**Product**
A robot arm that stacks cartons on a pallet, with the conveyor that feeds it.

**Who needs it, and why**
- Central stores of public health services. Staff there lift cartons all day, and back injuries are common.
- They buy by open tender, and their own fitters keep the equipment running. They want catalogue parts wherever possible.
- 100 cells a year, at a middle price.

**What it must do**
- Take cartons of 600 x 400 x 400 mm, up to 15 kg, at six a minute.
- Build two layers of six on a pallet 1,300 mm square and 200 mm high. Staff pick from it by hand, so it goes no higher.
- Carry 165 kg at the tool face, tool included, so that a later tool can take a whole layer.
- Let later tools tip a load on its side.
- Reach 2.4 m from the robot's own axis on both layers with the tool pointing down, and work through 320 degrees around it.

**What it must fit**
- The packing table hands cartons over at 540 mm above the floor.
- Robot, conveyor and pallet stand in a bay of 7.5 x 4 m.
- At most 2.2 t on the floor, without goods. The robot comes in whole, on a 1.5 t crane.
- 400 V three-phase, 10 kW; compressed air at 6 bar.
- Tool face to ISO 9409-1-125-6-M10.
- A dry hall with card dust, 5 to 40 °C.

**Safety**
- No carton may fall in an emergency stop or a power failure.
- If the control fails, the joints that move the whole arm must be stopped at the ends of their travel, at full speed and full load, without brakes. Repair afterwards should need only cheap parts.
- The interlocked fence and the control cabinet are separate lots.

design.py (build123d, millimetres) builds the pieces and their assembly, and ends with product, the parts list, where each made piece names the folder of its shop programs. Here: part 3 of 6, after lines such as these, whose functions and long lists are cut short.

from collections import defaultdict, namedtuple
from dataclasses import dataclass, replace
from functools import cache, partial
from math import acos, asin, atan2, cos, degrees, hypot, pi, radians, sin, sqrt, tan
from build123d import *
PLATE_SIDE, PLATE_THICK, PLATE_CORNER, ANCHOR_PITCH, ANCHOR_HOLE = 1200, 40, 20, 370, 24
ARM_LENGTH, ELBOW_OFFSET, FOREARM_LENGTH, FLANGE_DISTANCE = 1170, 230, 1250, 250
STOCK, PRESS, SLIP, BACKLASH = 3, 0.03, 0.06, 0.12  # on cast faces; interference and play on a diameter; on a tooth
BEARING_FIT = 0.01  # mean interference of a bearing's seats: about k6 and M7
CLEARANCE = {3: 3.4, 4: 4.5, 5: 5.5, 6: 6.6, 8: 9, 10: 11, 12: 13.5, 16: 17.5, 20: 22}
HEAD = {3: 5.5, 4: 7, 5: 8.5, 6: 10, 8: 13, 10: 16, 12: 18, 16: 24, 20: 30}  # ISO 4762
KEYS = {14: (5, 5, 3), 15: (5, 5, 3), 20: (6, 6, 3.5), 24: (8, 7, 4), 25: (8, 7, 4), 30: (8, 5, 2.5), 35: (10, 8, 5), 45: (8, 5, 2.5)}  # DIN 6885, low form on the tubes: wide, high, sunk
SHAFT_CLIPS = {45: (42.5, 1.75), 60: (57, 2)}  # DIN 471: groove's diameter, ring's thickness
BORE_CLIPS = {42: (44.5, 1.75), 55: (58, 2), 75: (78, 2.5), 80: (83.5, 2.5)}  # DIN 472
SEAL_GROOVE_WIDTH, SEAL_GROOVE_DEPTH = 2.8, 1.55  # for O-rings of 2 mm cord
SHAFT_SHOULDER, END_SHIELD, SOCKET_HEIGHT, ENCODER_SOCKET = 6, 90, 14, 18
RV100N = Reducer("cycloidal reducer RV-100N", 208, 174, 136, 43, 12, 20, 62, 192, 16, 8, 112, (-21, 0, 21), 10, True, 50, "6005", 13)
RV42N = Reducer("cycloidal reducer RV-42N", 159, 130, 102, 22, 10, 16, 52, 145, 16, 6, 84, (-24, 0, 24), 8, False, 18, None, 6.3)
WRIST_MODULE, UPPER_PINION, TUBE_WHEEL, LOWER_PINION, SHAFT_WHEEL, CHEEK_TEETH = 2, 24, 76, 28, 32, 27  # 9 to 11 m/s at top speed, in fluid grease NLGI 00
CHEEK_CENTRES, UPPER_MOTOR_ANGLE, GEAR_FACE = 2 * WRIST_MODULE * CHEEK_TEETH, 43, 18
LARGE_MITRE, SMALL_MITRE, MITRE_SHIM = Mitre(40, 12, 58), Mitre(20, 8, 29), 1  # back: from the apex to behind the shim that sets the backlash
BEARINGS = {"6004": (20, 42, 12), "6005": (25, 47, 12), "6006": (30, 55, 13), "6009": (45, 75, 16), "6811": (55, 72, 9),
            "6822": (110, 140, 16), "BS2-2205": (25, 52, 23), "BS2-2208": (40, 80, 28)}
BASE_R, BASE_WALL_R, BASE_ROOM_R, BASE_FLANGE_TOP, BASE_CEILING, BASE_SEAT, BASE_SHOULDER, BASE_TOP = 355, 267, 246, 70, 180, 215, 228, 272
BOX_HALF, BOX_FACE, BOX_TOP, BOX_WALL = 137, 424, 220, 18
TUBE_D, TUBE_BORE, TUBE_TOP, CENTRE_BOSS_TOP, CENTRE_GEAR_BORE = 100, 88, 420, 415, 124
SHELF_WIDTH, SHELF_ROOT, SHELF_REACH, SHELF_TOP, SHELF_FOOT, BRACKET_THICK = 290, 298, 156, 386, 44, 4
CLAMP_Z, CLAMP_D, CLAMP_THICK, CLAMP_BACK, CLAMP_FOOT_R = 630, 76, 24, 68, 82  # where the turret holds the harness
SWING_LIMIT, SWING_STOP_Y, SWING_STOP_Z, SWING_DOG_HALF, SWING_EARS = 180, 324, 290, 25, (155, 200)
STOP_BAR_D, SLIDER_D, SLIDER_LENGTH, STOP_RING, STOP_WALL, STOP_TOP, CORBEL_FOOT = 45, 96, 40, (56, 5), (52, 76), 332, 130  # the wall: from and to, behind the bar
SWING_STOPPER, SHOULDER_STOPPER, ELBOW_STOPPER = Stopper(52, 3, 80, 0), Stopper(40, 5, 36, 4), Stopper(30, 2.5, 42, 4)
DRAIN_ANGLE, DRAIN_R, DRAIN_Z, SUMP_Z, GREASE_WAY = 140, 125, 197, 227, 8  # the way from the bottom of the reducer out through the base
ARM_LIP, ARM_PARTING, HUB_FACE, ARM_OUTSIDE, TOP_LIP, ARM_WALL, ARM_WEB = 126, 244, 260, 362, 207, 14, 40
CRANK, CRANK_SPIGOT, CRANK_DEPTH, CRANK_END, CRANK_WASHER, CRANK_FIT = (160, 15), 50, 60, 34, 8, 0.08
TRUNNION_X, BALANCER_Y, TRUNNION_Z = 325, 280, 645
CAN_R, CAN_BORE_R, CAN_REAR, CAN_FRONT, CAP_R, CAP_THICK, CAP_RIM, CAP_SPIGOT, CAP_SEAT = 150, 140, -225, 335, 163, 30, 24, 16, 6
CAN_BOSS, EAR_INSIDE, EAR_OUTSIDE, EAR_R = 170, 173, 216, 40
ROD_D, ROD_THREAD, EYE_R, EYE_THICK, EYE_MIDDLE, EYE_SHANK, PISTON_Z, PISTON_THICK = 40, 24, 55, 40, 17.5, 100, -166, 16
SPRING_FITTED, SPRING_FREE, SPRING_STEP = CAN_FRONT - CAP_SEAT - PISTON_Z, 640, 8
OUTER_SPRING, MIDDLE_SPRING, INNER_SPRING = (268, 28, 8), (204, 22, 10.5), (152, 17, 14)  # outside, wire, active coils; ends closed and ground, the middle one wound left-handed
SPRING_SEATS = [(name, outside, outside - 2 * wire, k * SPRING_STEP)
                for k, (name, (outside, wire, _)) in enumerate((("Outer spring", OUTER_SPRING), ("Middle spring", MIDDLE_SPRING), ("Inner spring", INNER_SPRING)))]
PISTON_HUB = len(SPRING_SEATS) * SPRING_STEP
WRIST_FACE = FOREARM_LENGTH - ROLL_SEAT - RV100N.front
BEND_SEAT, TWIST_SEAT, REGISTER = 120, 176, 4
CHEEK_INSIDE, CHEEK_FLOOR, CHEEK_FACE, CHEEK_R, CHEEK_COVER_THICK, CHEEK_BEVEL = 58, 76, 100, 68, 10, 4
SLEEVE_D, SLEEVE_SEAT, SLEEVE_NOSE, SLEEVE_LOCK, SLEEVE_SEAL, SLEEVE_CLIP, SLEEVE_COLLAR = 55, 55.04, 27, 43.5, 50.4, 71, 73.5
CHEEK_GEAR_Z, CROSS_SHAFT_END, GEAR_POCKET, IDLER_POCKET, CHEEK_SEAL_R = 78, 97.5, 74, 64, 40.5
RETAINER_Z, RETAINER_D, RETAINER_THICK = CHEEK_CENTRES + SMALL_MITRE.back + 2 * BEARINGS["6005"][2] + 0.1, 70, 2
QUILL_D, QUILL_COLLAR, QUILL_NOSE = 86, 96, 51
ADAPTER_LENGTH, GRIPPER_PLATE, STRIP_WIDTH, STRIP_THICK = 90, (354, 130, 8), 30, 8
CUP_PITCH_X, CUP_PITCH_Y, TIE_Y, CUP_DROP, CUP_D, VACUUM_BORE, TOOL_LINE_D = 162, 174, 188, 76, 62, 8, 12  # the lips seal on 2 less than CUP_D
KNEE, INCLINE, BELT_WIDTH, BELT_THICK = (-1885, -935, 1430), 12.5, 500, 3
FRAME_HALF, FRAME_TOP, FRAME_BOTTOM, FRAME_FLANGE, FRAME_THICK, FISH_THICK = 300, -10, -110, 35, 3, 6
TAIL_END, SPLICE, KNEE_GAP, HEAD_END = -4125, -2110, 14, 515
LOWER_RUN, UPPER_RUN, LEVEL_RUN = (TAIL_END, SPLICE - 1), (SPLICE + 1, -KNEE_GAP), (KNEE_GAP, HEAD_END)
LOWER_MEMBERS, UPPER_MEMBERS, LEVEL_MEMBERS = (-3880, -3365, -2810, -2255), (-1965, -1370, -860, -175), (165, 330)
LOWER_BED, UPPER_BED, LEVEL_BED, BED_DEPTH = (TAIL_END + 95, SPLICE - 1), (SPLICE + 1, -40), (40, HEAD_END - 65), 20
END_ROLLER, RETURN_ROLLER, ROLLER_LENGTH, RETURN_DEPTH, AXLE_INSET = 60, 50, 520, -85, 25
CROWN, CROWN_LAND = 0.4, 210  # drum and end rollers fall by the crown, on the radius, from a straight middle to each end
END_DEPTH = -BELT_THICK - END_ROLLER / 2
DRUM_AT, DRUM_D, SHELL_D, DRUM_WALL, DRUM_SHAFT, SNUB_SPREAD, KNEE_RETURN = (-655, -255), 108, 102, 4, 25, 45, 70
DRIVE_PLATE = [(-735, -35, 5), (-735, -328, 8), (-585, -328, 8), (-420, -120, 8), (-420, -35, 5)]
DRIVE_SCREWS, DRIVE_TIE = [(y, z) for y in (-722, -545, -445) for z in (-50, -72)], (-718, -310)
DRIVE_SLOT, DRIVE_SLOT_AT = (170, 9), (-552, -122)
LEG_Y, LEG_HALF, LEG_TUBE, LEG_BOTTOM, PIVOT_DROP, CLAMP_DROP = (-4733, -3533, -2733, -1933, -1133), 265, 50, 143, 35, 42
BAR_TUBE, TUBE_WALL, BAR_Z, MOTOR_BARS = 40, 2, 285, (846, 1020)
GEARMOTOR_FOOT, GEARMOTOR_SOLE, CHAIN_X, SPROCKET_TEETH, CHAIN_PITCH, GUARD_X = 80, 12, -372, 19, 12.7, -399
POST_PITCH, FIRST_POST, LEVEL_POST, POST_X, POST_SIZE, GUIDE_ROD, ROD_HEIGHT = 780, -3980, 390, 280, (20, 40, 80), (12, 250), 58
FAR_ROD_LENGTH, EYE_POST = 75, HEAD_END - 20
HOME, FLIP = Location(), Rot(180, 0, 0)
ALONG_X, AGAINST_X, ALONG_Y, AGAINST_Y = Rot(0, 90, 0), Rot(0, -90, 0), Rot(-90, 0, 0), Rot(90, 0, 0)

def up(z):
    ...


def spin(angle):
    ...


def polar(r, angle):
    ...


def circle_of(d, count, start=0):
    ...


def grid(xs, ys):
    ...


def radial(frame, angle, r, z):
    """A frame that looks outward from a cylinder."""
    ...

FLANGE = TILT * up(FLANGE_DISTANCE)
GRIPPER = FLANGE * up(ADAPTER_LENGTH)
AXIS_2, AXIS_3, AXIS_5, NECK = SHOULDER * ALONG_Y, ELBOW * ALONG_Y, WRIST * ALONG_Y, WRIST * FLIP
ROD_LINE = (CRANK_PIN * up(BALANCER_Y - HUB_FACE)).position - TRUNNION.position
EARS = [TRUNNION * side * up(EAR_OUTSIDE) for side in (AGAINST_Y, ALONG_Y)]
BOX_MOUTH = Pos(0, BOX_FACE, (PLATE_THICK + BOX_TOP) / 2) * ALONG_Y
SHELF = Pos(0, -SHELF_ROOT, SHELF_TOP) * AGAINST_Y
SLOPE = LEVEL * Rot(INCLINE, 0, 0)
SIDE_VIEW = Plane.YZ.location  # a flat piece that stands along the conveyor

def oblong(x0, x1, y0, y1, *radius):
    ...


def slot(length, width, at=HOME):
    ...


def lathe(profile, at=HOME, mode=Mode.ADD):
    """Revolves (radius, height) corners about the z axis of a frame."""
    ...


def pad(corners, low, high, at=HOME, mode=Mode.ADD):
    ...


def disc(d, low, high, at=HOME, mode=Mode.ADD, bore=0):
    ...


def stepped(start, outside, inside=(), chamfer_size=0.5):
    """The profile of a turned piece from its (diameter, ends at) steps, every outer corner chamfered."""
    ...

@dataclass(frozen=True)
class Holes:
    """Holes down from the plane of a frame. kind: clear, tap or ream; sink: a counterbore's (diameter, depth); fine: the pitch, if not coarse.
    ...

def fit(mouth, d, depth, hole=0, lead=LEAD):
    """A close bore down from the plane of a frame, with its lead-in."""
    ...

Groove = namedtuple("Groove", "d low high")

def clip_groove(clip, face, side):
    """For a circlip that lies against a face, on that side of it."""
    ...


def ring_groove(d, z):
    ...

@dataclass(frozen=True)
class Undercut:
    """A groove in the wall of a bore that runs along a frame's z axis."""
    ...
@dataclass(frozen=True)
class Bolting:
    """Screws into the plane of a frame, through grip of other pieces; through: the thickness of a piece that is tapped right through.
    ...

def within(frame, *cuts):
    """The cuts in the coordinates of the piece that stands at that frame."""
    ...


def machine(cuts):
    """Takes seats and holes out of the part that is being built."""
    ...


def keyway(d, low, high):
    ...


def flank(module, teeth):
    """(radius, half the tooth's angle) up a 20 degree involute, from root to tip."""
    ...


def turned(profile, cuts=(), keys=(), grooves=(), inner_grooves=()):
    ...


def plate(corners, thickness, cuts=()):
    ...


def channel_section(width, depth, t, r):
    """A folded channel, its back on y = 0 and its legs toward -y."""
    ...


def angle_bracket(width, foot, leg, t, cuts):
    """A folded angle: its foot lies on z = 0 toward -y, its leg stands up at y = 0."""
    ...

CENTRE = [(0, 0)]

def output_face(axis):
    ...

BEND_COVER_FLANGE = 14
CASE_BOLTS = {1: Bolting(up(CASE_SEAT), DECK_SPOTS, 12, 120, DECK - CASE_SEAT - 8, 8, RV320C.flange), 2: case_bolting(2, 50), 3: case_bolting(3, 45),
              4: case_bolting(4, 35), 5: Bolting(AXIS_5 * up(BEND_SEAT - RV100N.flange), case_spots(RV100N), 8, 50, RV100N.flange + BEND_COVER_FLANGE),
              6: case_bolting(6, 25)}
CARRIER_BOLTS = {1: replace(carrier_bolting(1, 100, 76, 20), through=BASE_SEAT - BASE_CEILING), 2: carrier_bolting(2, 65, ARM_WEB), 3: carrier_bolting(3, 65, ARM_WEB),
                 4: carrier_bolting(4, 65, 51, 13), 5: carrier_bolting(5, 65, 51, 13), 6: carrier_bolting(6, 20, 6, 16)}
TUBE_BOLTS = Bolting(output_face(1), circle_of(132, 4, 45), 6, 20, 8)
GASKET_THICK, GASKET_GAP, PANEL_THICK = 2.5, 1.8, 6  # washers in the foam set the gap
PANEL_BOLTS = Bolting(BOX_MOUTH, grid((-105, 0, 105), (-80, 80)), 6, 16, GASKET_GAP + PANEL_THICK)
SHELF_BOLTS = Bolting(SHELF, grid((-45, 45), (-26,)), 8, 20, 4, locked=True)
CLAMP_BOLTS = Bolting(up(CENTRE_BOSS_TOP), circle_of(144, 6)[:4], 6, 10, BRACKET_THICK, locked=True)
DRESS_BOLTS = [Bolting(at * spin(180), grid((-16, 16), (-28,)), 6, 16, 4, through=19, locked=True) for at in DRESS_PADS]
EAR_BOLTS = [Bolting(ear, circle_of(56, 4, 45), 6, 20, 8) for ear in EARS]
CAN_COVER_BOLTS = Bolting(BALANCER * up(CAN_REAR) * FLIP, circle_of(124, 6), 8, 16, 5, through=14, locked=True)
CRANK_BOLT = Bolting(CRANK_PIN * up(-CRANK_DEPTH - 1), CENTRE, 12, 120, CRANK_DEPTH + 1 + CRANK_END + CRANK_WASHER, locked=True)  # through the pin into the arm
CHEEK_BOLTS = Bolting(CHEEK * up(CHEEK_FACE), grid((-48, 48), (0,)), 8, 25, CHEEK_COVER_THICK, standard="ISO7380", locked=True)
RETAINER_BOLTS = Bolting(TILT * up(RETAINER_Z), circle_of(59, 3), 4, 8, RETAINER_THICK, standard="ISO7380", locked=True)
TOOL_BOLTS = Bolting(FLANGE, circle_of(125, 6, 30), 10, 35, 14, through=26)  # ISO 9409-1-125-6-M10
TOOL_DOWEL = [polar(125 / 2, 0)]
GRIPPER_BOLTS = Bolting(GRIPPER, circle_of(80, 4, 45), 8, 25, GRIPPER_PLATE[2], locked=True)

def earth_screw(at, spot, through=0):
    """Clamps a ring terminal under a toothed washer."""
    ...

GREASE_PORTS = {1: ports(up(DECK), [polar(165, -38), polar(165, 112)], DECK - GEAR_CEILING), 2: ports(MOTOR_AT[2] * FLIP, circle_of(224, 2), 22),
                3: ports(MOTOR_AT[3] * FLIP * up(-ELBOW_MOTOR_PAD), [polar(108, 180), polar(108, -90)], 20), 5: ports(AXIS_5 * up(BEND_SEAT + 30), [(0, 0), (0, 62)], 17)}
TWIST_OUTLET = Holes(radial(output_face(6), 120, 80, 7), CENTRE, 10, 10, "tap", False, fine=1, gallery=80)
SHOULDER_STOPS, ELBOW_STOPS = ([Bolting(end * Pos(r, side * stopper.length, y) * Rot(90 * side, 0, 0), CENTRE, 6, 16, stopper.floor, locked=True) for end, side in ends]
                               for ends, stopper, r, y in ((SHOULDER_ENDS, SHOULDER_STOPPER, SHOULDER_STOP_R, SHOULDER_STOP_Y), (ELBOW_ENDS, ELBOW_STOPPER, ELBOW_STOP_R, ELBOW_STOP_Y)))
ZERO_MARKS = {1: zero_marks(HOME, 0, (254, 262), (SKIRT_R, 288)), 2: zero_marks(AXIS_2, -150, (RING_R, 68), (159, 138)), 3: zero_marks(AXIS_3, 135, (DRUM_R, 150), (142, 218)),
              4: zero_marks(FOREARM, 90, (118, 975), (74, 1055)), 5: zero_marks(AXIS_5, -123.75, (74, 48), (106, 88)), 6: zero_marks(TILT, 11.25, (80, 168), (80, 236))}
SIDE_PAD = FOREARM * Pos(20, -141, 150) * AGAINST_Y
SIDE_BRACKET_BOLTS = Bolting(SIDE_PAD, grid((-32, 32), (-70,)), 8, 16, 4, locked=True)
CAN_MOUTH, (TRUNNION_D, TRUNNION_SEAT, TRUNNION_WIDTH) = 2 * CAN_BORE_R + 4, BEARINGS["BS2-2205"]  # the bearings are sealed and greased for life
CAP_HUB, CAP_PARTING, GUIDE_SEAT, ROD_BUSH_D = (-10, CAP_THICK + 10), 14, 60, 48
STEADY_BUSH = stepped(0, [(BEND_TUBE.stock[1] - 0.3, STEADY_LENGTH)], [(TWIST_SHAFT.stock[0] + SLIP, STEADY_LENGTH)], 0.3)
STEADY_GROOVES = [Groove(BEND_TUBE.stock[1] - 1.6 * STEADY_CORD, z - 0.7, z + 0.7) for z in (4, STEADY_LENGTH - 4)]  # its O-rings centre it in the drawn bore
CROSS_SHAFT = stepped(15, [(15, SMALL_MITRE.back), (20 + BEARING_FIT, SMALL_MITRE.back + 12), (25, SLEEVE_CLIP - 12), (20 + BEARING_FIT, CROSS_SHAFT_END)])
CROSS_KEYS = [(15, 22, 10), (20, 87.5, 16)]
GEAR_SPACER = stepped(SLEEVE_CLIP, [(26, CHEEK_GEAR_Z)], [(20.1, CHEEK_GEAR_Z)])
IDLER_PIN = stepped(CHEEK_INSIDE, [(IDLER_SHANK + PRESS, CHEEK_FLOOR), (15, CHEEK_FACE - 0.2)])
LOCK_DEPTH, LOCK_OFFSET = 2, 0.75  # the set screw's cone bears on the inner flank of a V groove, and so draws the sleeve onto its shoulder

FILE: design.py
LOCK_GROOVE = [(SLEEVE_D / 2 - LOCK_DEPTH + rise, SLEEVE_LOCK + LOCK_OFFSET + side * (1 + rise)) for side, rise in ((-1, LOCK_DEPTH + 1), (-1, 0), (1, 0), (1, LOCK_DEPTH + 1))]
SLEEVE_GROOVES = ring_groove(SLEEVE_SEAT - 2 * SEAL_GROOVE_DEPTH, SLEEVE_SEAL), clip_groove(BORE_CLIPS[42], SLEEVE_CLIP, 1)
BEARING_SLEEVE = stepped(SLEEVE_NOSE, [(SLEEVE_D + BEARING_FIT, SLEEVE_COLLAR), (60, CHEEK_FLOOR)], [(38, SMALL_MITRE.back), (BEARINGS["6004"][1] - BEARING_FIT, CHEEK_FLOOR)])
QUILL_SEAT, QUILL_CLIP = BEARINGS["6006"][1], (LARGE_MITRE.back - MITRE_SHIM, -1)  # a circlip and a shim hold both outer rings against the shoulder
QUILL_GROOVE = clip_groove(BORE_CLIPS[QUILL_SEAT], *QUILL_CLIP)
QUILL = stepped(QUILL_NOSE, [(70, WRIST_FACE - 45), (QUILL_D - SLIP, WRIST_FACE - 5), (QUILL_COLLAR, WRIST_FACE)], [(QUILL_SEAT - BEARING_FIT, LARGE_MITRE.back + 26), (49, WRIST_FACE)])
CABLE_TUBE = stepped(-8, [(148, 0), (TUBE_D, TUBE_TOP - BASE_SEAT)], [(TUBE_BORE, TUBE_TOP - BASE_SEAT)], 1.5)
CABLE_TUBE_CUTS = within(up(BASE_SEAT), TUBE_BOLTS.clear)


def make_cross_shaft():
    return turned(CROSS_SHAFT, keys=CROSS_KEYS)


def make_steady_bush():
    return turned(STEADY_BUSH, grooves=STEADY_GROOVES)


def make_gear_spacer():
    return turned(GEAR_SPACER)


def make_idler_pin():
    return turned(IDLER_PIN)


def make_bearing_sleeve():
    with BuildPart() as sleeve:
        add(turned(BEARING_SLEEVE, grooves=SLEEVE_GROOVES[:1], inner_grooves=SLEEVE_GROOVES[1:]))
        lathe(LOCK_GROOVE, mode=Mode.SUBTRACT)
    return sleeve.part


def make_quill():
    return turned(QUILL, inner_grooves=[QUILL_GROOVE])


def make_cable_tube():
    return turned(CABLE_TUBE, CABLE_TUBE_CUTS)


# ================================================================ Wrist covers and tool flange
BEND_COVER_AT = AXIS_5 * up(BEND_SEAT)
BEND_COVER = [(0, RV100N.back + 1), (RV100N.pilot / 2, RV100N.back + 1), (RV100N.pilot / 2, 1.5), (RV100N.pilot / 2 + 0.8, 0), (107, 0), (108, 1), (108, BEND_COVER_FLANGE - 2), (106, BEND_COVER_FLANGE),
              (89, BEND_COVER_FLANGE), (88, 26), (82, 30), (0, 30)]
BEND_COVER_CUTS = within(BEND_COVER_AT, replace(CASE_BOLTS[5].clear, depth=BEND_COVER_FLANGE), GREASE_PORTS[5])
FLANGE_THICK = FLANGE_DISTANCE - TWIST_SEAT - RV42N.front
TOOL_FLANGE_D, TOOL_PILOT = 160, 80  # ISO 9409-1-125-6-M10: 160 h8 and 80 H7; between the three groups of screws, the pilot keeps lands of 50 degrees
TOOL_FLANGE = stepped(-REGISTER, [(TOOL_FLANGE_D, FLANGE_THICK)], [(RV42N.carrier, 0), (0, FLANGE_THICK - 8), (TOOL_PILOT, FLANGE_THICK)], 1)
TOOL_FLANGE_CUTS = within(output_face(6), CARRIER_BOLTS[6].clear, TOOL_BOLTS.tapped, Holes(FLANGE, TOOL_DOWEL, 10, 10, "ream", False), ZERO_MARKS[6][1],
                          TWIST_OUTLET, Holes(output_face(6) * FLIP, CENTRE, GREASE_WAY, 6, through=False))
CHEEK_COVER_CUTS = within(CHEEK_BOLTS.at, CHEEK_BOLTS.clear)


def make_bend_cover():
    return turned(BEND_COVER, BEND_COVER_CUTS)


def make_tool_flange():
    return turned(TOOL_FLANGE, TOOL_FLANGE_CUTS)


def cheek_cover_blank():
    with BuildPart() as blank:
        extrude(slot(CHEEK_CENTRES + 2 * CHEEK_R - 8, 2 * CHEEK_R - 8, spin(90)), CHEEK_COVER_THICK)
        machine(CHEEK_COVER_CUTS)
    return blank.part


def make_cheek_cover():
    with BuildPart() as cover:
        add(cheek_cover_blank())
        chamfer(cover.faces().sort_by(Axis.Z)[-1].outer_wire().edges(), CHEEK_BEVEL)
        with BuildSketch():
            for side, mode in ((1, Mode.ADD), (-1, Mode.SUBTRACT)):
                SlotCenterToCenter(CHEEK_CENTRES, 2 * CHEEK_SEAL_R + side * SEAL_GROOVE_WIDTH, 90, mode=mode)
        extrude(amount=SEAL_GROOVE_DEPTH, mode=Mode.SUBTRACT)  # for its O-ring
    return cover.part


def make_bearing_retainer():
    """Shuts in the bearings of the bend and twist reducers' inputs against their mitre gears' thrust"""
    return turned(oblong(20.5, RETAINER_D / 2, 0, RETAINER_THICK), within(RETAINER_BOLTS.at, RETAINER_BOLTS.clear))


# ================================================================ Balancer: insides
ROD_TAIL, ROD_NOSE = PISTON_Z - PISTON_THICK - 16, round(ROD_LINE.length) - EYE_SHANK + 34
ROD_THREADS = [(ROD_TAIL, PISTON_Z + PISTON_HUB - 6), (ROD_NOSE - 58, ROD_NOSE)]
BALANCER_ROD = stepped(ROD_TAIL, [(ROD_THREAD, PISTON_Z + PISTON_HUB), (ROD_D, ROD_NOSE - 64), (ROD_THREAD, ROD_NOSE)], chamfer_size=2)
ROD_RELIEFS = [(19.5, PISTON_Z + PISTON_HUB - 6, PISTON_Z + PISTON_HUB), (19.5, ROD_NOSE - 64, ROD_NOSE - 58)]
PISTON = stepped(-PISTON_THICK, [(2 * CAN_BORE_R - 10, 0), *[(inside - 2, z + SPRING_STEP) for _, _, inside, z in SPRING_SEATS]], chamfer_size=1)
PISTON_CUTS = [Holes(up(PISTON_HUB), CENTRE, ROD_THREAD, PISTON_THICK + PISTON_HUB, "tap")]
# The rod runs in two bushes 290 apart, at the ends of a tube that reaches from the cap into the inner spring. Piston and springs put 850 N on the rear one at most: 0.43 MPa at 0.27 m/s.
GUIDE_STOCK, GUIDE_REAR, GUIDE_FRONT, GUIDE_BUSH, BUSH_SEAT = (65, 45), -285, CAP_HUB[1] + 6, (ROD_D, 50, 50), 50
GUIDE_TUBE = stepped(GUIDE_REAR, [(GUIDE_STOCK[0], CAP_HUB[0]), (GUIDE_SEAT + 2 * PRESS, GUIDE_FRONT)],
                     [(GUIDE_BUSH[1], GUIDE_REAR + GUIDE_BUSH[2]), (GUIDE_STOCK[1], GUIDE_FRONT - BUSH_SEAT - 1), (ROD_BUSH_D, GUIDE_FRONT)])
GUIDE_GROOVES = [clip_groove(SHAFT_CLIPS[GUIDE_SEAT], CAP_HUB[1], 1)]
# Pressing the bush in closes its bore by 0.05. It has a grease groove, fed by a nipple on its far side, and a wiper.
ROD_WIPER, BUSH_HEAD_D, BUSH_FACE = (ROD_D, 50, 7), 64, GUIDE_FRONT + 20
ROD_BUSH = stepped(GUIDE_FRONT - BUSH_SEAT, [(ROD_BUSH_D + 2 * PRESS, GUIDE_FRONT), (BUSH_HEAD_D, BUSH_FACE)], [(ROD_D + 2 * SLIP, BUSH_FACE - ROD_WIPER[2]), (ROD_WIPER[1], BUSH_FACE)], 1)
GREASE_GROOVE = Groove(ROD_D + 3, GUIDE_FRONT + 3, GUIDE_FRONT + 10)
NIPPLE_HOLE = Holes(radial(HOME, 90, BUSH_HEAD_D / 2, GUIDE_FRONT + 6.5), CENTRE, 6, 11, "tap")
TRUNNION_SHIM, TRUNNION_PLAY = 2, 0.2  # fork and can are measured, and shims of 1 to 3 on the pins' shoulders leave this play a side
TRUNNION_JOURNAL = TRUNNION_D - 0.02  # slides into its bearing, so that the pins go in and come out by hand
TRUNNION_PIN = stepped(CAN_BOSS - TRUNNION_WIDTH + 1 - EAR_OUTSIDE, [(TRUNNION_JOURNAL, CAN_BOSS + TRUNNION_PLAY + TRUNNION_SHIM - EAR_OUTSIDE), (31, EAR_INSIDE + 1 - EAR_OUTSIDE), (40 - SLIP, 0), (70, 8)], chamfer_size=1)
TRUNNION_PIN_CUTS = within(EARS[0], EAR_BOLTS[0].clear)
EYE_BEARING_Z = BALANCER_Y - HUB_FACE - BEARINGS["BS2-2208"][2] / 2
# The crank pin's fit presses with 55 MPa at least, of which the full pull takes off 48. Its screw clamps bearing and collar to the arm, and a circlip keeps the eye on the bearing.
CRANK_PIN_PROFILE = stepped(-CRANK_DEPTH, [(CRANK_SPIGOT + CRANK_FIT, 0), (60, EYE_BEARING_Z - 1), (51, EYE_BEARING_Z), (BEARINGS["BS2-2208"][0] + BEARING_FIT, CRANK_END - 0.5)], chamfer_size=1)
CRANK_PIN_CUTS = [Holes(up(CRANK_END - 0.5), CENTRE, CLEARANCE[CRANK_BOLT.size], CRANK_END + CRANK_DEPTH)]
_, EYE_SEAT, EYE_BEARING_WIDTH = BEARINGS["BS2-2208"]
EYE_LIP, EYE_CLIP = EYE_MIDDLE - EYE_BEARING_WIDTH / 2, (EYE_MIDDLE + EYE_BEARING_WIDTH / 2, 1)
ROD_EYE_CUTS = [*fit(up(EYE_THICK), EYE_SEAT - BEARING_FIT, EYE_THICK - EYE_LIP, 70), Undercut(HOME, *clip_groove(BORE_CLIPS[EYE_SEAT], *EYE_CLIP)),
                Holes(Pos(0, EYE_SHANK, EYE_MIDDLE) * ALONG_Y, CENTRE, ROD_THREAD, 37, "tap", False)]


def make_balancer_rod():
    with BuildPart() as rod:
        lathe(BALANCER_ROD)
        for d, low, high in ROD_RELIEFS:
            disc(ROD_THREAD + 2, low, high, mode=Mode.SUBTRACT, bore=d)
    return rod.part


def make_piston():
    return turned(PISTON, PISTON_CUTS)


def make_guide_tube():
    return turned(GUIDE_TUBE, grooves=GUIDE_GROOVES)


def make_rod_bush():
    return turned(ROD_BUSH, [NIPPLE_HOLE], inner_grooves=[GREASE_GROOVE])


def make_trunnion_pin():
    return turned(TRUNNION_PIN, TRUNNION_PIN_CUTS)


def make_crank_pin():
    return turned(CRANK_PIN_PROFILE, CRANK_PIN_CUTS)


def rod_eye_blank():
    with BuildPart() as blank:
        with BuildSketch() as outline:
            Circle(EYE_R)
            Rectangle(52, EYE_SHANK, align=(Align.CENTER, Align.MIN))
            fillet(outline.vertices().filter_by_position(Axis.Y, 10, EYE_R), 25)
            Circle(36, mode=Mode.SUBTRACT)
        extrude(amount=EYE_THICK)
    return blank.part


def make_rod_eye():
    with BuildPart() as eye:
        add(rod_eye_blank())
        machine(ROD_EYE_CUTS)
    return eye.part


def ring(bore, outside, width, chamfer_size=0):
    return turned(stepped(0, [(outside, width)], [(bore, width)], chamfer_size))


def coil_spring(outside, wire, _):
    return ring(outside - 2 * wire, outside, SPRING_FITTED)


def make_outer_spring():
    return coil_spring(*OUTER_SPRING)


def make_middle_spring():
    return coil_spring(*MIDDLE_SPRING)


def make_inner_spring():
    return coil_spring(*INNER_SPRING)


def make_can_cover():
    return turned(oblong(0, 74, 0, CAN_COVER_BOLTS.grip), within(CAN_COVER_BOLTS.at, CAN_COVER_BOLTS.clear))


# ================================================================ Sheet metal and the board of the robot
PANEL_AT = BOX_MOUTH * up(GASKET_GAP)
PANEL_FACE, BOARD_STANDOFF, BOARD_SIZE = PANEL_AT * up(PANEL_THICK), 12, (90, 50, 1.6)
AIR_SPOT, BATTERY_SPOT = (96, -38), (46, -36)
Connector = namedtuple("Connector", "name sold_as spot flange window holes screw grams")  # bulkhead housings of sizes 32 B and 16 B
CONNECTORS = [Connector("Power connector", "size 32 B, modular, 10 poles 1000 V 70 A, 9 poles 690 V 40 A and 12 poles 250 V 10 A", (-52, 24), (124, 90), (86, 71), (110, 65), 5, 650),
              Connector("Signal connector", "size 16 B, 72 poles, 250 V 10 A", (-52, -48), (114, 44), (86, 35), (103, 32), 4, 320)]
CONNECTOR_BOLTS = [Bolting(PANEL_FACE * Pos(*size.spot), grid(*[(-pitch / 2, pitch / 2) for pitch in size.holes]), size.screw, 10, 4, through=PANEL_THICK, locked=True) for size in CONNECTORS]
BATTERY_BOLTS = Bolting(PANEL_FACE * Pos(*BATTERY_SPOT), grid((0,), (-29, 29)), 4, 10, 4, through=PANEL_THICK, locked=True)
BOARD_AT, BOARD_HOLES = PANEL_AT * Pos(64, 32, -BOARD_STANDOFF + PANEL_THICK) * FLIP, grid((-40, 40), (-20, 20))
BOARD_BOLTS = Bolting(BOARD_AT, BOARD_HOLES, 3, 8, BOARD_SIZE[2], locked=True)

STANDOFF_HOLES = Holes(BOARD_AT * up(PANEL_THICK - BOARD_STANDOFF), BOARD_HOLES, 4.2, PANEL_THICK)
PANEL_EARTHS = [earth_screw(PANEL_AT * FLIP, (96, 8), PANEL_THICK), earth_screw(PANEL_FACE, (-122, -55), PANEL_THICK)]
GROMMET_AT, GROMMET_SIZE, GROMMET_MOUTH = Pos(0, 0, 32) * AGAINST_Y, (64, 28), 22
HARNESS = {"power": (20, -17), "signal": (12, 2.5), "air": (10, 18)}  # diameter, and place across the grommet
RISERS = {"encoder 1": (7, -26, -6), "motor 1": (14, -14, -16), "power": (20, 5, -10), "motor 2": (14, 24, -4),
          "signal": (12, -12, 14), "encoder 2": (7, 20, 16), "air": (10, 4, 24)}  # diameter, and place in the cable tube


def make_connector_panel():
    half = (BOX_TOP - PLATE_THICK) / 2 - 2
    with BuildPart() as panel:
        pad(oblong(-BOX_HALF, BOX_HALF, -half, half, 5), 0, PANEL_THICK)
        with BuildSketch():
            for connector in CONNECTORS:
                with Locations(connector.spot):
                    RectangleRounded(*connector.window, 2)
        extrude(amount=PANEL_THICK, mode=Mode.SUBTRACT)
        machine(within(PANEL_AT, replace(PANEL_BOLTS.clear, depth=PANEL_THICK), Holes(PANEL_FACE, [AIR_SPOT, BATTERY_SPOT], 16.5, PANEL_THICK)) + PANEL_DRILLING)
    return panel.part


PANEL_DRILLING = within(PANEL_AT, *[bolts.tapped for bolts in (*CONNECTOR_BOLTS, BATTERY_BOLTS, *PANEL_EARTHS)], STANDOFF_HOLES)


def make_panel_gasket():
    half = (BOX_TOP - PLATE_THICK) / 2 - 2
    with BuildPart() as gasket:
        pad(oblong(-BOX_HALF, BOX_HALF, -half, half, 5), 0, GASKET_THICK)
        pad(oblong(BOX_WALL - BOX_HALF, BOX_HALF - BOX_WALL, BOX_WALL - half, half - BOX_WALL, 12), 0, GASKET_THICK, mode=Mode.SUBTRACT)
        machine([Holes(up(GASKET_THICK), PANEL_BOLTS.spots, 12.5, GASKET_THICK)])
    return gasket.part


def make_battery_board():
    """Keeps the six absolute encoders alive while the cabinet is off"""
    length, width, thick = BOARD_SIZE
    return plate(oblong(-length / 2, length / 2, -width / 2, width / 2), thick, [Holes(up(thick), BOARD_HOLES, 3.2, thick)])


def make_shelf():
    t, r = BRACKET_THICK, 1.25 * BRACKET_THICK
    with BuildPart() as gussets:
        pad(channel_section(SHELF_WIDTH + 2 * (r + t), SHELF_FOOT, t, r), 16, 66)
        pad([(1, 16), (-SHELF_FOOT, 16), (-26, 66), (1, 66)], -SHELF_WIDTH, SHELF_WIDTH, SIDE_VIEW, Mode.INTERSECT)
    with BuildPart() as shelf:
        add([angle_bracket(SHELF_WIDTH, SHELF_FOOT, SHELF_REACH, t, within(SHELF, SHELF_BOLTS.clear)), gussets.part])
    return shelf.part


def make_harness_bracket():
    """A folded C on the deck's centre boss; its back is y = 0, and its foot lies on z = 0."""
    height, t, axis = CLAMP_Z - CENTRE_BOSS_TOP, BRACKET_THICK, Pos(0, CLAMP_BACK)
    with BuildPart() as bracket:
        pad(channel_section(height, 4 * t, t, 1.25 * t), -CLAMP_FOOT_R, CLAMP_FOOT_R, up(height / 2) * ALONG_X * spin(180))
        for z, r, hole in ((0, CLAMP_FOOT_R, TUBE_D + 4), (height - t, CLAMP_D / 2 + 12, CLAMP_D)):
            with BuildSketch(Plane(axis * up(z))):
                Polygon((-CLAMP_FOOT_R, 4 * t - CLAMP_BACK), (CLAMP_FOOT_R, 4 * t - CLAMP_BACK), (r, 0), (-r, 0), align=None)
                Circle(r, arc_size=180, align=None)
            extrude(amount=t)
            disc(hole, z, z + t, axis, Mode.SUBTRACT)
        machine(within(CLAMP_BOLTS.at * axis.inverse(), CLAMP_BOLTS.clear))
    return bracket.part


STOP_BAR_CLIPS = [(side * (SWING_EARS[1] + 1), side) for side in (1, -1)]
STOP_BAR = stepped(-SWING_EARS[1] - 6, [(STOP_BAR_D, SWING_EARS[1] + 6)], chamfer_size=1)
STOP_BAR_GROOVES = [clip_groove(SHAFT_CLIPS[STOP_BAR_D], *clip) for clip in STOP_BAR_CLIPS]
STOP_SLIDER = stepped(-SLIDER_LENGTH / 2, [(SLIDER_D, SLIDER_LENGTH / 2)], [(STOP_BAR_D + 0.2, SLIDER_LENGTH / 2)], 1)


def make_stop_bar():
    return turned(STOP_BAR, grooves=STOP_BAR_GROOVES)


def make_stop_slider():
    return turned(STOP_SLIDER)


def stopper_profile(stopper):
    """A tube, or a cup with a screw hole in its floor."""
    floor = [(CLEARANCE[SHOULDER_STOPS[0].size], stopper.floor)] if stopper.floor else []
    return stepped(0, [(stopper.d, stopper.length)], [*floor, (stopper.d - 2 * stopper.wall, stopper.length)], chamfer_size=0)


def make_swing_stopper():
    """Seamless precision tube E235+N."""
    return turned(stopper_profile(SWING_STOPPER))


def make_shoulder_stopper():
    return turned(stopper_profile(SHOULDER_STOPPER))


def make_elbow_stopper():
    return turned(stopper_profile(ELBOW_STOPPER))


def make_dress_bracket():
    """The trunks are laid in from the side with their plugs on, and the split grommet then shuts the mouth"""
    with BuildPart() as bracket:
        add(angle_bracket(80, 42, 54, BRACKET_THICK, within(DRESS_BOLTS[0].at, DRESS_BOLTS[0].clear)))
        extrude(slot(*GROMMET_SIZE, GROMMET_AT), BRACKET_THICK, mode=Mode.SUBTRACT)
        pad(oblong(-GROMMET_MOUTH / 2, GROMMET_MOUTH / 2, 0, GROMMET_SIZE[1]), 0, BRACKET_THICK, GROMMET_AT, Mode.SUBTRACT)
        fillet([edge for edge in bracket.edges().filter_by(Axis.Y) if abs(abs(edge.center().X) - GROMMET_MOUTH / 2) < 0.01], 2)
    return bracket.part


TOOL_LINE_HOLES = Holes(Pos(0, 0, 34) * ALONG_Y, grid((-36, 0, 36), (0,)), 16.5, 4)


def make_side_bracket():
    return angle_bracket(112, 88, 56, BRACKET_THICK, [*within(SIDE_PAD, SIDE_BRACKET_BOLTS.clear), TOOL_LINE_HOLES])


# ================================================================ Gripper
ADAPTER = stepped(-6, [(TOOL_PILOT - SLIP, 0), (148, TOOL_BOLTS.grip), (104, ADAPTER_LENGTH)], [(48, ADAPTER_LENGTH)], 1)
ADAPTER_CUTS = within(FLANGE, TOOL_BOLTS.clear, Holes(FLANGE * up(TOOL_BOLTS.grip), TOOL_DOWEL, 10.2, TOOL_BOLTS.grip), GRIPPER_BOLTS.tapped)
STRIP_X, CUP_Y = (-CUP_PITCH_X, 0, CUP_PITCH_X), [CUP_PITCH_Y * (k - 1.5) for k in range(4)]
STRIPS = GRIPPER * up(GRIPPER_PLATE[2])
STRIP_BOLTS = Bolting(STRIPS * FLIP, grid(STRIP_X[::2], (-36, 36)), 6, 16, GRIPPER_PLATE[2], through=STRIP_THICK, standard="ISO7380", locked=True)
TIE_BOLTS = Bolting(STRIPS * FLIP, grid(STRIP_X, (-TIE_Y, TIE_Y)), 6, 16, STRIP_THICK, through=STRIP_THICK, standard="ISO7380", locked=True)
EJECTOR_BOLTS, EJECTOR_SIZE = Bolting(STRIPS * Pos(-92, 0), grid((0,), (-58, 58)), 4, 10, 4, through=GRIPPER_PLATE[2], locked=True), (100, 104, 58)
CUP_SPOTS = [(x, y) for x, y in grid(STRIP_X, CUP_Y) if x or abs(y) > CUP_PITCH_Y]
STRIP_TAPPING = [Holes(up(STRIP_THICK), grid((0,), (-TIE_Y, -36, 36, TIE_Y)), 6, STRIP_THICK, "tap")]


def make_gripper_adapter():
    return turned(ADAPTER, ADAPTER_CUTS)


def make_gripper_plate():
    length, width, thick = GRIPPER_PLATE
    return plate(oblong(-length / 2, length / 2, -width / 2, width / 2, 4), thick, within(GRIPPER, GRIPPER_BOLTS.clear, STRIP_BOLTS.clear, EJECTOR_BOLTS.tapped))


def make_cup_strip():
    half = CUP_Y[-1] + 18
    return plate(oblong(-STRIP_WIDTH / 2, STRIP_WIDTH / 2, -half, half, 4), STRIP_THICK, [Holes(up(STRIP_THICK), grid((0,), CUP_Y), 14.5, STRIP_THICK), *STRIP_TAPPING])


def make_tie_strip():
    half = GRIPPER_PLATE[0] / 2
    return plate(oblong(-half, half, -12.5, 12.5, 4), STRIP_THICK, [Holes(up(STRIP_THICK), grid(STRIP_X, (0,)), CLEARANCE[6], STRIP_THICK)])


# ================================================================ Conveyor frame
WEB_INSIDE, SIDES = FRAME_HALF - FRAME_THICK, (1, -1)
TAIL_AXLE, HEAD_AXLE = (TAIL_END + AXLE_INSET, END_DEPTH), (HEAD_END - AXLE_INSET, END_DEPTH)
KNEE_AXLE = (-END_DEPTH * tan(radians(INCLINE / 2)), END_DEPTH)
SNUB_AXLES, SPLICE_AXLE, KNEE_RETURN_AXLE = [(DRUM_AT[0] + side * SNUB_SPREAD, RETURN_DEPTH) for side in SIDES], (SPLICE + 60, RETURN_DEPTH), (KNEE_RETURN, RETURN_DEPTH)
SPLICE_SPOTS, KNEE_SLOPE_SPOTS, KNEE_LEVEL_SPOTS = grid((SPLICE - 28, SPLICE + 28), (-30, -90)), grid((-112, -30), (-32, -88)), grid((30, 100), (-32, -88))
AXLE_CLAMP, TAKE_UP_TRAVEL, TAKE_UP_BLOCK, TAKE_UP_X = 45, 48, (25, 25, 30), 281  # a quarter of the travel is left as drawn
TAIL_CLAMP, HEAD_CLAMP = (TAIL_AXLE[0], END_DEPTH - AXLE_CLAMP), (HEAD_AXLE[0], END_DEPTH - AXLE_CLAMP)
MEMBER_TOP, MEMBER_WIDTH, MEMBER_SCREW_Z, PAIR_PITCH, OVAL_WASHER = -BELT_THICK - BED_DEPTH, 90, -58, 60, (86, 28, 2)


def member_spots(members):
    return [(y + side * PAIR_PITCH / 2, MEMBER_SCREW_Z) for y in members for side in SIDES]


def side_frame(run, small_screws, large_screws, slots=(), far=False):
    """A folded channel. Its web's outer face is x = 0; it starts at y = 0."""
    web = Pos(0, -run[0], 0) * SIDE_VIEW
    with BuildPart() as frame:
        section = channel_section(FRAME_TOP - FRAME_BOTTOM, FRAME_FLANGE, FRAME_THICK, FRAME_THICK)
        pad(section, 0, run[1] - run[0], up((FRAME_TOP + FRAME_BOTTOM) / 2) * ALONG_Y * spin(-90))
        machine([Holes(web, spots, CLEARANCE[size], FRAME_THICK) for spots, size in ((small_screws, 6), (large_screws, 8)) if spots])
        for spot, size in slots:
            extrude(slot(TAKE_UP_TRAVEL + CLEARANCE[size], CLEARANCE[size], web * Pos(*spot) * Pos(TAKE_UP_TRAVEL / 4, 0)), -FRAME_THICK, mode=Mode.SUBTRACT)
        if far:
            mirror(about=Plane.YZ, mode=Mode.REPLACE)
    return frame.part


def make_lower_frame_near(far=False):
    return side_frame(LOWER_RUN, member_spots(LOWER_MEMBERS) + SPLICE_SPOTS[:2], [], [(TAIL_AXLE, 8), (TAIL_CLAMP, 6)], far)


def make_upper_frame_near(far=False):
    return side_frame(UPPER_RUN, member_spots(UPPER_MEMBERS) + SPLICE_SPOTS[2:] + DRIVE_SCREWS, [SPLICE_AXLE, *SNUB_AXLES, *KNEE_SLOPE_SPOTS], far=far)


def make_level_frame_near(far=False):
    return side_frame(LEVEL_RUN, member_spots(LEVEL_MEMBERS) + [HEAD_CLAMP], [KNEE_RETURN_AXLE, HEAD_AXLE, *KNEE_LEVEL_SPOTS], far=far)


def make_lower_frame_far():
    return make_lower_frame_near(far=True)


def make_upper_frame_far():
    return make_upper_frame_near(far=True)


def make_level_frame_far():
    return make_level_frame_near(far=True)


def slider_bed(run):
    """The tray that the belt slides on"""
    with BuildPart() as bed:
        pad(channel_section(BELT_WIDTH + 10, BED_DEPTH, FRAME_THICK, FRAME_THICK), run[0] - run[1], 0, AGAINST_Y)
    return bed.part


def make_lower_bed():
    return slider_bed(LOWER_BED)


def make_upper_bed():
    return slider_bed(UPPER_BED)


def make_level_bed():
    return slider_bed(LEVEL_BED)


CROSS_MEMBER_TAPPING = [Holes(spin(angle) * Pos(WEB_INSIDE, 0, -MEMBER_TOP) * SIDE_VIEW, member_spots([0]), 6, FISH_THICK, "tap") for angle in (0, 180)]


def make_cross_member():
    with BuildPart() as member:
        pad(channel_section(2 * WEB_INSIDE, 48, FISH_THICK, 1.5 * FISH_THICK), -MEMBER_WIDTH / 2, MEMBER_WIDTH / 2, AGAINST_Y)
        machine(CROSS_MEMBER_TAPPING)
    return member.part


def about(origin, spots):
    return [(x - origin[0], y - origin[1], *rest) for x, y, *rest in spots]


def on_slope(spots):
    return [(*tuple(Vector(y, z).rotate(Axis.Z, INCLINE))[:2], *rest) for y, z, *rest in spots]


def fish_holes(spots, d, kind="clear"):
    return Holes(up(FISH_THICK), spots, d, FISH_THICK, kind)


SPLICE_TAPPING = [fish_holes(about((SPLICE, 0), SPLICE_SPOTS), 6, "tap")]
KNEE_TAPPING = [fish_holes(on_slope(KNEE_SLOPE_SPOTS) + KNEE_LEVEL_SPOTS, 8, "tap")]  # each group of four holds 400 N m by friction; the level section, a carton and the cups ask 110 a side
AXLE_PLATE_TAPPING = [fish_holes([(0, -AXLE_CLAMP)], 6, "tap")]
BACKING_TAPPING = [fish_holes(about(DRUM_AT, DRIVE_SCREWS), 6, "tap")]
TAKE_UP_TAPPING = [Holes(up(TAKE_UP_BLOCK[2]), [(TAKE_UP_X - WEB_INSIDE + TAKE_UP_BLOCK[0] / 2, 0)], 8, TAKE_UP_BLOCK[2], "tap")]


def make_splice_plate():
    return plate(oblong(-80, 80, -102, -18, 4), FISH_THICK, [fish_holes(about((SPLICE, 0), [SPLICE_AXLE]), CLEARANCE[8]), *SPLICE_TAPPING])


def make_knee_plate():
    mitre = tan(radians(INCLINE / 2))
    corners = [*on_slope([(-126, -18, 4), (-126, -102, 4)]), (102 * mitre, -102), (114, -102, 4), (114, -18, 4), (18 * mitre, -18)]
    return plate(corners, FISH_THICK, [fish_holes([KNEE_AXLE, KNEE_RETURN_AXLE], CLEARANCE[8]), *KNEE_TAPPING])


def make_oval_washer():
    length, width, thick = OVAL_WASHER
    with BuildPart() as washer:
        extrude(slot(length, width), thick)
        machine([Holes(up(thick), circle_of(PAIR_PITCH, 2), CLEARANCE[6], thick)])
    return washer.part


def make_axle_plate():
    return plate(oblong(-20, 20, -AXLE_CLAMP - 15, 15, 4), FISH_THICK, [fish_holes(CENTRE, CLEARANCE[8]), *AXLE_PLATE_TAPPING])


def make_backing_plate():
    return plate(about(DRUM_AT, oblong(DRIVE_PLATE[0][0], DRIVE_PLATE[-1][0], -100, -35, 4)), FISH_THICK, [fish_holes(about(DRUM_AT, SNUB_AXLES), CLEARANCE[8]), *BACKING_TAPPING])


def bar(size, cuts=()):
    return plate(oblong(-size[0] / 2, size[0] / 2, -size[1] / 2, size[1] / 2), size[2], cuts)


def make_take_up_block():
    return bar(TAKE_UP_BLOCK, TAKE_UP_TAPPING)


POST_CUTS = [Holes(Pos(POST_SIZE[0] / 2, 0, ROD_HEIGHT) * ALONG_X, CENTRE, GUIDE_ROD[0] + 0.2, POST_SIZE[0]), Holes(up(POST_SIZE[2]), CENTRE, 6, POST_SIZE[2] - ROD_HEIGHT - 4, "tap")]


def make_guide_post():
    return bar(POST_SIZE, POST_CUTS)


def make_guide_rod():
    return ring(0, *GUIDE_ROD)


def make_far_guide_rod():
    return ring(0, GUIDE_ROD[0], FAR_ROD_LENGTH)


# ================================================================ Conveyor drive: chain, sprockets and guard
DRUM = SLOPE * Pos(0, *DRUM_AT) * AGAINST_X
MOUNT_THICK, SHIM_THICK, DRIVE_FACE = 12, 4, FRAME_HALF + FISH_THICK  # peeling the shims under the gearmotor tightens the chain
GEARMOTOR = Pos(KNEE[0] - DRIVE_FACE, LEG_Y[-1] - LEG_TUBE / 2 - MOUNT_THICK - SHIM_THICK - GEARMOTOR_FOOT, sum(MOTOR_BARS) / 2) * AGAINST_X
CHAIN_LINE = (SLOPE.inverse() * GEARMOTOR).position - Vector(-DRIVE_FACE, *DRUM_AT)
CHAIN_ANGLE, SPROCKET_R = degrees(atan2(CHAIN_LINE.Z, CHAIN_LINE.Y)), CHAIN_PITCH / 2 / sin(pi / SPROCKET_TEETH)
CHAIN_PLANE = SLOPE * Pos(0, *DRUM_AT) * SIDE_VIEW * spin(CHAIN_ANGLE) * FLIP
GUARD_THICK, GUARD_HALF, GUARD_DEPTH = 1.5, 60, 46
SPACER_LENGTH = -GUARD_X - GUARD_THICK - DRIVE_FACE
GUARD_BOLTS = Bolting(CHAIN_PLANE * up(DRIVE_FACE), [(80, 0), (CHAIN_LINE.length - 56, 0)], 6, 100, SPACER_LENGTH + GUARD_THICK)
MOUNT_AT = GEARMOTOR * Pos(0, GEARMOTOR_FOOT + SHIM_THICK + MOUNT_THICK, -85) * AGAINST_Y
GEARMOTOR_BOLTS = Bolting(MOUNT_AT * up(MOUNT_THICK), grid((-82, 82), (-65, 65)), 8, 25, GEARMOTOR_SOLE + SHIM_THICK, through=MOUNT_THICK, locked=True)
TERMINAL_BOLTS = Bolting(MOUNT_AT * Pos(0, -52) * FLIP, grid((-52, 52), (0,)), 4, 10, 4, through=MOUNT_THICK, locked=True)
FRAME_EARTH = earth_screw(TERMINAL_BOLTS.at, (0, -56), MOUNT_THICK)
UNIT_SPOTS = grid((-35, 35), (-35, 35))  # UCF205
DRIVE_PLATE_TAPPING = [fish_holes([polar(80, CHAIN_ANGLE)], GUARD_BOLTS.size, "tap")]
MOUNT_TAPPING = within(MOUNT_AT, GEARMOTOR_BOLTS.tapped, TERMINAL_BOLTS.tapped, FRAME_EARTH.tapped)
DRUM_BODY, DRUM_SHOULDER, DRUM_KEY = 40, FRAME_HALF - 3, (DRUM_SHAFT, -CHAIN_X - 10, 25)  # the shaft is thick where the discs are welded to it
DRUM_SHAFT_PROFILE = stepped(-DRIVE_FACE - 40, [(DRUM_SHAFT, -DRUM_SHOULDER), (DRUM_BODY, DRUM_SHOULDER), (DRUM_SHAFT, -CHAIN_X + 8)], chamfer_size=1)
TIE_ROD_D, SPACER_TUBE = 16, (8, 12)
TIE_ROD_TAPPING = [Holes(end * up(FRAME_HALF), CENTRE, 8, 18, "tap", False) for end in (HOME, FLIP)]


def make_drive_plate():
    holes = [(CENTRE, 32), (UNIT_SPOTS, CLEARANCE[10]), (about(DRUM_AT, DRIVE_SCREWS), CLEARANCE[6]), (about(DRUM_AT, [*SNUB_AXLES, DRIVE_TIE]), CLEARANCE[8])]
    with BuildPart() as drive_plate:
        pad(about(DRUM_AT, DRIVE_PLATE), 0, FISH_THICK)
        extrude(slot(*DRIVE_SLOT, Pos(*about(DRUM_AT, [DRIVE_SLOT_AT])[0])), FISH_THICK, mode=Mode.SUBTRACT)
        machine([fish_holes(*row) for row in holes] + DRIVE_PLATE_TAPPING)
    return drive_plate.part


def make_tie_rod():
    return turned(oblong(0, TIE_ROD_D / 2, -FRAME_HALF, FRAME_HALF), TIE_ROD_TAPPING)


def crowned(d, start=0):
    """The face of a pulley that keeps the belt in its middle."""
    taper = (ROLLER_LENGTH - CROWN_LAND) / 2
    return [(d / 2 - CROWN, start), (d / 2, start + taper), (d / 2, start + taper + CROWN_LAND), (d / 2 - CROWN, start + ROLLER_LENGTH)]


DRUM_SHELL = [*crowned(SHELL_D), (SHELL_D / 2 - DRUM_WALL, ROLLER_LENGTH), (SHELL_D / 2 - DRUM_WALL, 0)]


def make_drum_shell():
    return turned(DRUM_SHELL)


def make_drum_disc():
    return ring(DRUM_BODY + 0.2, SHELL_D - 2 * DRUM_WALL - 0.4, FISH_THICK)


def make_drum_shaft():
    return turned(DRUM_SHAFT_PROFILE, keys=[DRUM_KEY])


def make_gearmotor_mount():
    return plate(oblong(-107, 107, -85, 85, 6), MOUNT_THICK, MOUNT_TAPPING)


def make_guard_spacer():
    return ring(*SPACER_TUBE, SPACER_LENGTH)


def make_chain_guard():
    length, inset = round(CHAIN_LINE.length) + 2 * GUARD_HALF, 3 * GUARD_THICK
    with BuildPart() as guard:
        pad(channel_section(length, GUARD_DEPTH, GUARD_THICK, GUARD_THICK), inset - GUARD_HALF, GUARD_HALF - inset, AGAINST_Y)
        pad(channel_section(2 * GUARD_HALF, GUARD_DEPTH, GUARD_THICK, GUARD_THICK), inset - length / 2, length / 2 - inset, SIDE_VIEW)
        for x, y in GUARD_BOLTS.spots:
            extrude(slot(CLEARANCE[6] + 5, CLEARANCE[6], Pos(x - CHAIN_LINE.length / 2, y)), -GUARD_THICK, mode=Mode.SUBTRACT)
    return guard.part


# ================================================================ Conveyor legs
PIVOT_Z = [round(KNEE[2] + (y - KNEE[1]) * tan(radians(INCLINE)) + (FRAME_BOTTOM - PIVOT_DROP) / cos(radians(INCLINE)), 2) for y in LEG_Y]
LEG_SLEEVE_D, LEG_SLEEVE_WALL = 25.4 * 5 / 8, 2.5  # inch tube that keeps the screws from crushing the leg
LEG_LENGTHS = [round(z) + 20 - LEG_BOTTOM for z in PIVOT_Z]
LEG_DRILLING = [[Holes(Pos(LEG_TUBE / 2, 0, z - LEG_BOTTOM) * SIDE_VIEW, [(0, 0), (0, -CLAMP_DROP)], round(LEG_SLEEVE_D), LEG_TUBE)] for z in PIVOT_Z]
CROSS_BAR_LENGTH, TIE_BAR_LENGTH, FOOT_PLATE_THICK = 2 * LEG_HALF - LEG_TUBE, LEG_Y[-1] - LEG_Y[-2] - BAR_TUBE, 16
FOOT_PLATE_TAPPING = [Holes(up(FOOT_PLATE_THICK), CENTRE, 16, FOOT_PLATE_THICK, "tap")]


def square_tube(side, length, cuts=()):
    with BuildPart() as tube:
        with BuildSketch():
            RectangleRounded(side, side, 2 * TUBE_WALL)
            RectangleRounded(side - 2 * TUBE_WALL, side - 2 * TUBE_WALL, TUBE_WALL, mode=Mode.SUBTRACT)
        extrude(amount=length)
        machine(cuts)
    return tube.part


def make_first_leg():
    return square_tube(LEG_TUBE, LEG_LENGTHS[0], LEG_DRILLING[0])


def make_second_leg():
    return square_tube(LEG_TUBE, LEG_LENGTHS[1], LEG_DRILLING[1])


def make_third_leg():
    return square_tube(LEG_TUBE, LEG_LENGTHS[2], LEG_DRILLING[2])


def make_fourth_leg():
    return square_tube(LEG_TUBE, LEG_LENGTHS[3], LEG_DRILLING[3])


def make_fifth_leg():
    return square_tube(LEG_TUBE, LEG_LENGTHS[4], LEG_DRILLING[4])


def make_leg_sleeve():
    return ring(LEG_SLEEVE_D - 2 * LEG_SLEEVE_WALL, LEG_SLEEVE_D, LEG_TUBE)


def make_cross_bar():
    return square_tube(BAR_TUBE, CROSS_BAR_LENGTH)


def make_tie_bar():
    return square_tube(BAR_TUBE, TIE_BAR_LENGTH)


def make_foot_plate():
    return plate(oblong(-LEG_TUBE / 2, LEG_TUBE / 2, -LEG_TUBE / 2, LEG_TUBE / 2, 2 * TUBE_WALL), FOOT_PLATE_THICK, FOOT_PLATE_TAPPING)


def make_leg_bracket():
    with BuildPart() as bracket:
        pad([(-60, PIVOT_DROP), (-60, -28, 10), (-28, -76, 10), (28, -76, 10), (60, -28, 10), (60, PIVOT_DROP)], 0, 4)
        with BuildSketch():
            Circle(CLEARANCE[10] / 2)
            with BuildLine(mode=Mode.PRIVATE):
                swing = CenterArc((0, 0), CLAMP_DROP, -120, 60)
            SlotArc(swing, CLEARANCE[10])
        extrude(amount=4, mode=Mode.SUBTRACT)
    return bracket.part


# ================================================================ Standard parts
def hexagon(across, low, high, mode=Mode.ADD):
    pad(circle_of(across / cos(radians(30)), 6), low, high, mode=mode)


def make_screw(standard, size, length):
    with BuildPart() as screw:
        shank = [(0, -length), (size / 2 - 0.6, -length), (size / 2, 0.6 - length), (size / 2, 0)]
        if standard == "ISO4762":
            lathe([*shank, (HEAD[size] / 2, 0), (HEAD[size] / 2, 0.9 * size), (HEAD[size] / 2 - 0.1 * size, size), (0, size)])
            hexagon(0.8 * size, 0.45 * size, size, Mode.SUBTRACT)
        elif standard == "ISO7380":
            lathe([*shank, (0.875 * size, 0), (0.875 * size, 0.08 * size), (0.79 * size, 0.22 * size), (0.38 * size, 0.55 * size), (0, 0.55 * size)])
            hexagon(0.6 * size, 0.2 * size, size, Mode.SUBTRACT)
        elif standard == "ISO4017":
            lathe([*shank, (0, 0)])
            hexagon(HEAD[size], 0, 0.65 * size)
        else:
            cone = [(0, -length), (size / 8, -length), (size / 2, 3 * size / 8 - length), (size / 2, 0)]
            lathe([*(cone if standard == "ISO4027" else shank), (0, 0)])
            hexagon(size / 2, -size / 2, 0, Mode.SUBTRACT)
    return screw.part


def make_nut(size, across, high):
    with BuildPart() as nut:
        hexagon(across, 0, high)
        disc(size, 0, high, mode=Mode.SUBTRACT)
    return nut.part


def make_key(d, length):
    with BuildPart() as key:
        extrude(slot(length, KEYS[d][0]), KEYS[d][1])
    return key.part


def make_locating_pin(d, head, shank_d, shank, relieved):
    """Its head stands on z = 0. A diamond pin is relieved along x, so that it only clocks."""
    with BuildPart() as pin:
        lathe(stepped(-shank, [(shank_d + PRESS, 0), (d - 0.02, head)], chamfer_size=d / 20))
        for turn in (0, 180) * relieved:
            pad([(d / 8, d / 2), (0.4 * d, 0), (d / 8, -d / 2), (d, -d / 2), (d, d / 2)], 0, head, spin(turn), Mode.SUBTRACT)
    return pin.part


def make_bearing_ring(code, outer):
    bore, outside, width = BEARINGS[code]
    race = bore + round(0.3 * (outside - bore))
    return ring(race + 0.1, outside, width, 0.5) if outer else ring(bore, race, width, 0.5)


def make_lip_seal(bore, outside, width):
    """The thin series for needle bearings turns with its tube, and is drawn with its interference."""
    r, (R, t) = bore / 2, (outside / 2, 1) if width >= 5 else (outside / 2 + PRESS, 0.6)
    return turned([(r + t, 0), (R, 0), (R, width), (R - 1.5 * t, width), (R - 1.5 * t, 1.5 * t), (r + 2.5 * t, 1.5 * t), (r + 2 * t, width - t), (r, width - t), (r, width - 2.5 * t), (r + t, width - 3.5 * t)])


def make_circlip(bore, outside, thick):
    with BuildPart() as circlip:
        disc(outside, 0, thick, bore=bore)
        pad(oblong(0, outside, -bore / 8, bore / 8), 0, thick, mode=Mode.SUBTRACT)
    return circlip.part

def make_o_ring(bore, cord):
    with BuildPart() as o_ring:
        Torus((bore + cord) / 2, cord / 2)
    return o_ring.part


def make_cheek_seal():
    with BuildPart() as seal:
        with BuildSketch(Plane.XZ), Locations((CHEEK_SEAL_R, 0)):
            Circle(1)
        sweep(path=slot(CHEEK_CENTRES + 2 * CHEEK_SEAL_R, 2 * CHEEK_SEAL_R, spin(90)).wire())
    return seal.part


def make_mitre_gear(mitre, bore):
    r, m = WRIST_MODULE * mitre.teeth / 2, WRIST_MODULE
    cone = r * sqrt(2)
    toe, root = 1 - mitre.face / cone, 1.25 * m / sqrt(2)
    rise = [(polar(radius, half)[1], polar(radius, half)[0] - cone) for radius, half in flank(m, mitre.teeth * sqrt(2))]
    rise = [(rise[0][0], rise[0][1] - 0.4), *rise[1:]]

    def tooth_section(share):
        with BuildSketch(Plane((r * share, 0, r * share), x_dir=(0, -1, 0), z_dir=(1, 0, 1))) as section:
            with BuildLine():
                sides = [Spline(*[(side * x * share, y * share) for x, y in rise]) for side in (1, -1)]
                Line(sides[0] @ 0, sides[1] @ 0)
                Line(sides[0] @ 1, sides[1] @ 1)
            make_face()
        return section.sketch

    with BuildPart() as gear:
        heel, hub, seat, back = (r - root, r + root), bore / 2 + (3.5 if bore > 20 else 5.5), (bore - PRESS) / 2, mitre.back - MITRE_SHIM
        lathe([(seat, heel[1] * toe), (heel[0] * toe, heel[1] * toe), heel, (heel[0] - r / 8, heel[1] + r / 8), (hub + r / 8 - 2, heel[1] + r / 8),
               (hub + r / 8 - 2, back - 1), (hub, back), (seat, back)])
        tooth = loft([tooth_section(toe + 0.005), tooth_section(0.995)], ruled=True, mode=Mode.PRIVATE)
        with PolarLocations(0, mitre.teeth):
            add(tooth)
        keyway(bore, 0, mitre.back)
    return gear.part


# ================================================================ Servo motors: the flange's face is z = 0
def brake_face(servo):
    return -round(0.82 * servo.length)


def power_socket(servo):
    return Pos(servo.body / 2 + SOCKET_HEIGHT, 0, brake_face(servo) + servo.socket / 2 + 6) * ALONG_X


def encoder_socket(servo):
    return Pos(servo.cap_d / 2 + 6, 0, -servo.length - servo.cap_l / 2) * ALONG_X


def motor_seal_d(servo):
    return round(servo.pilot) + 6
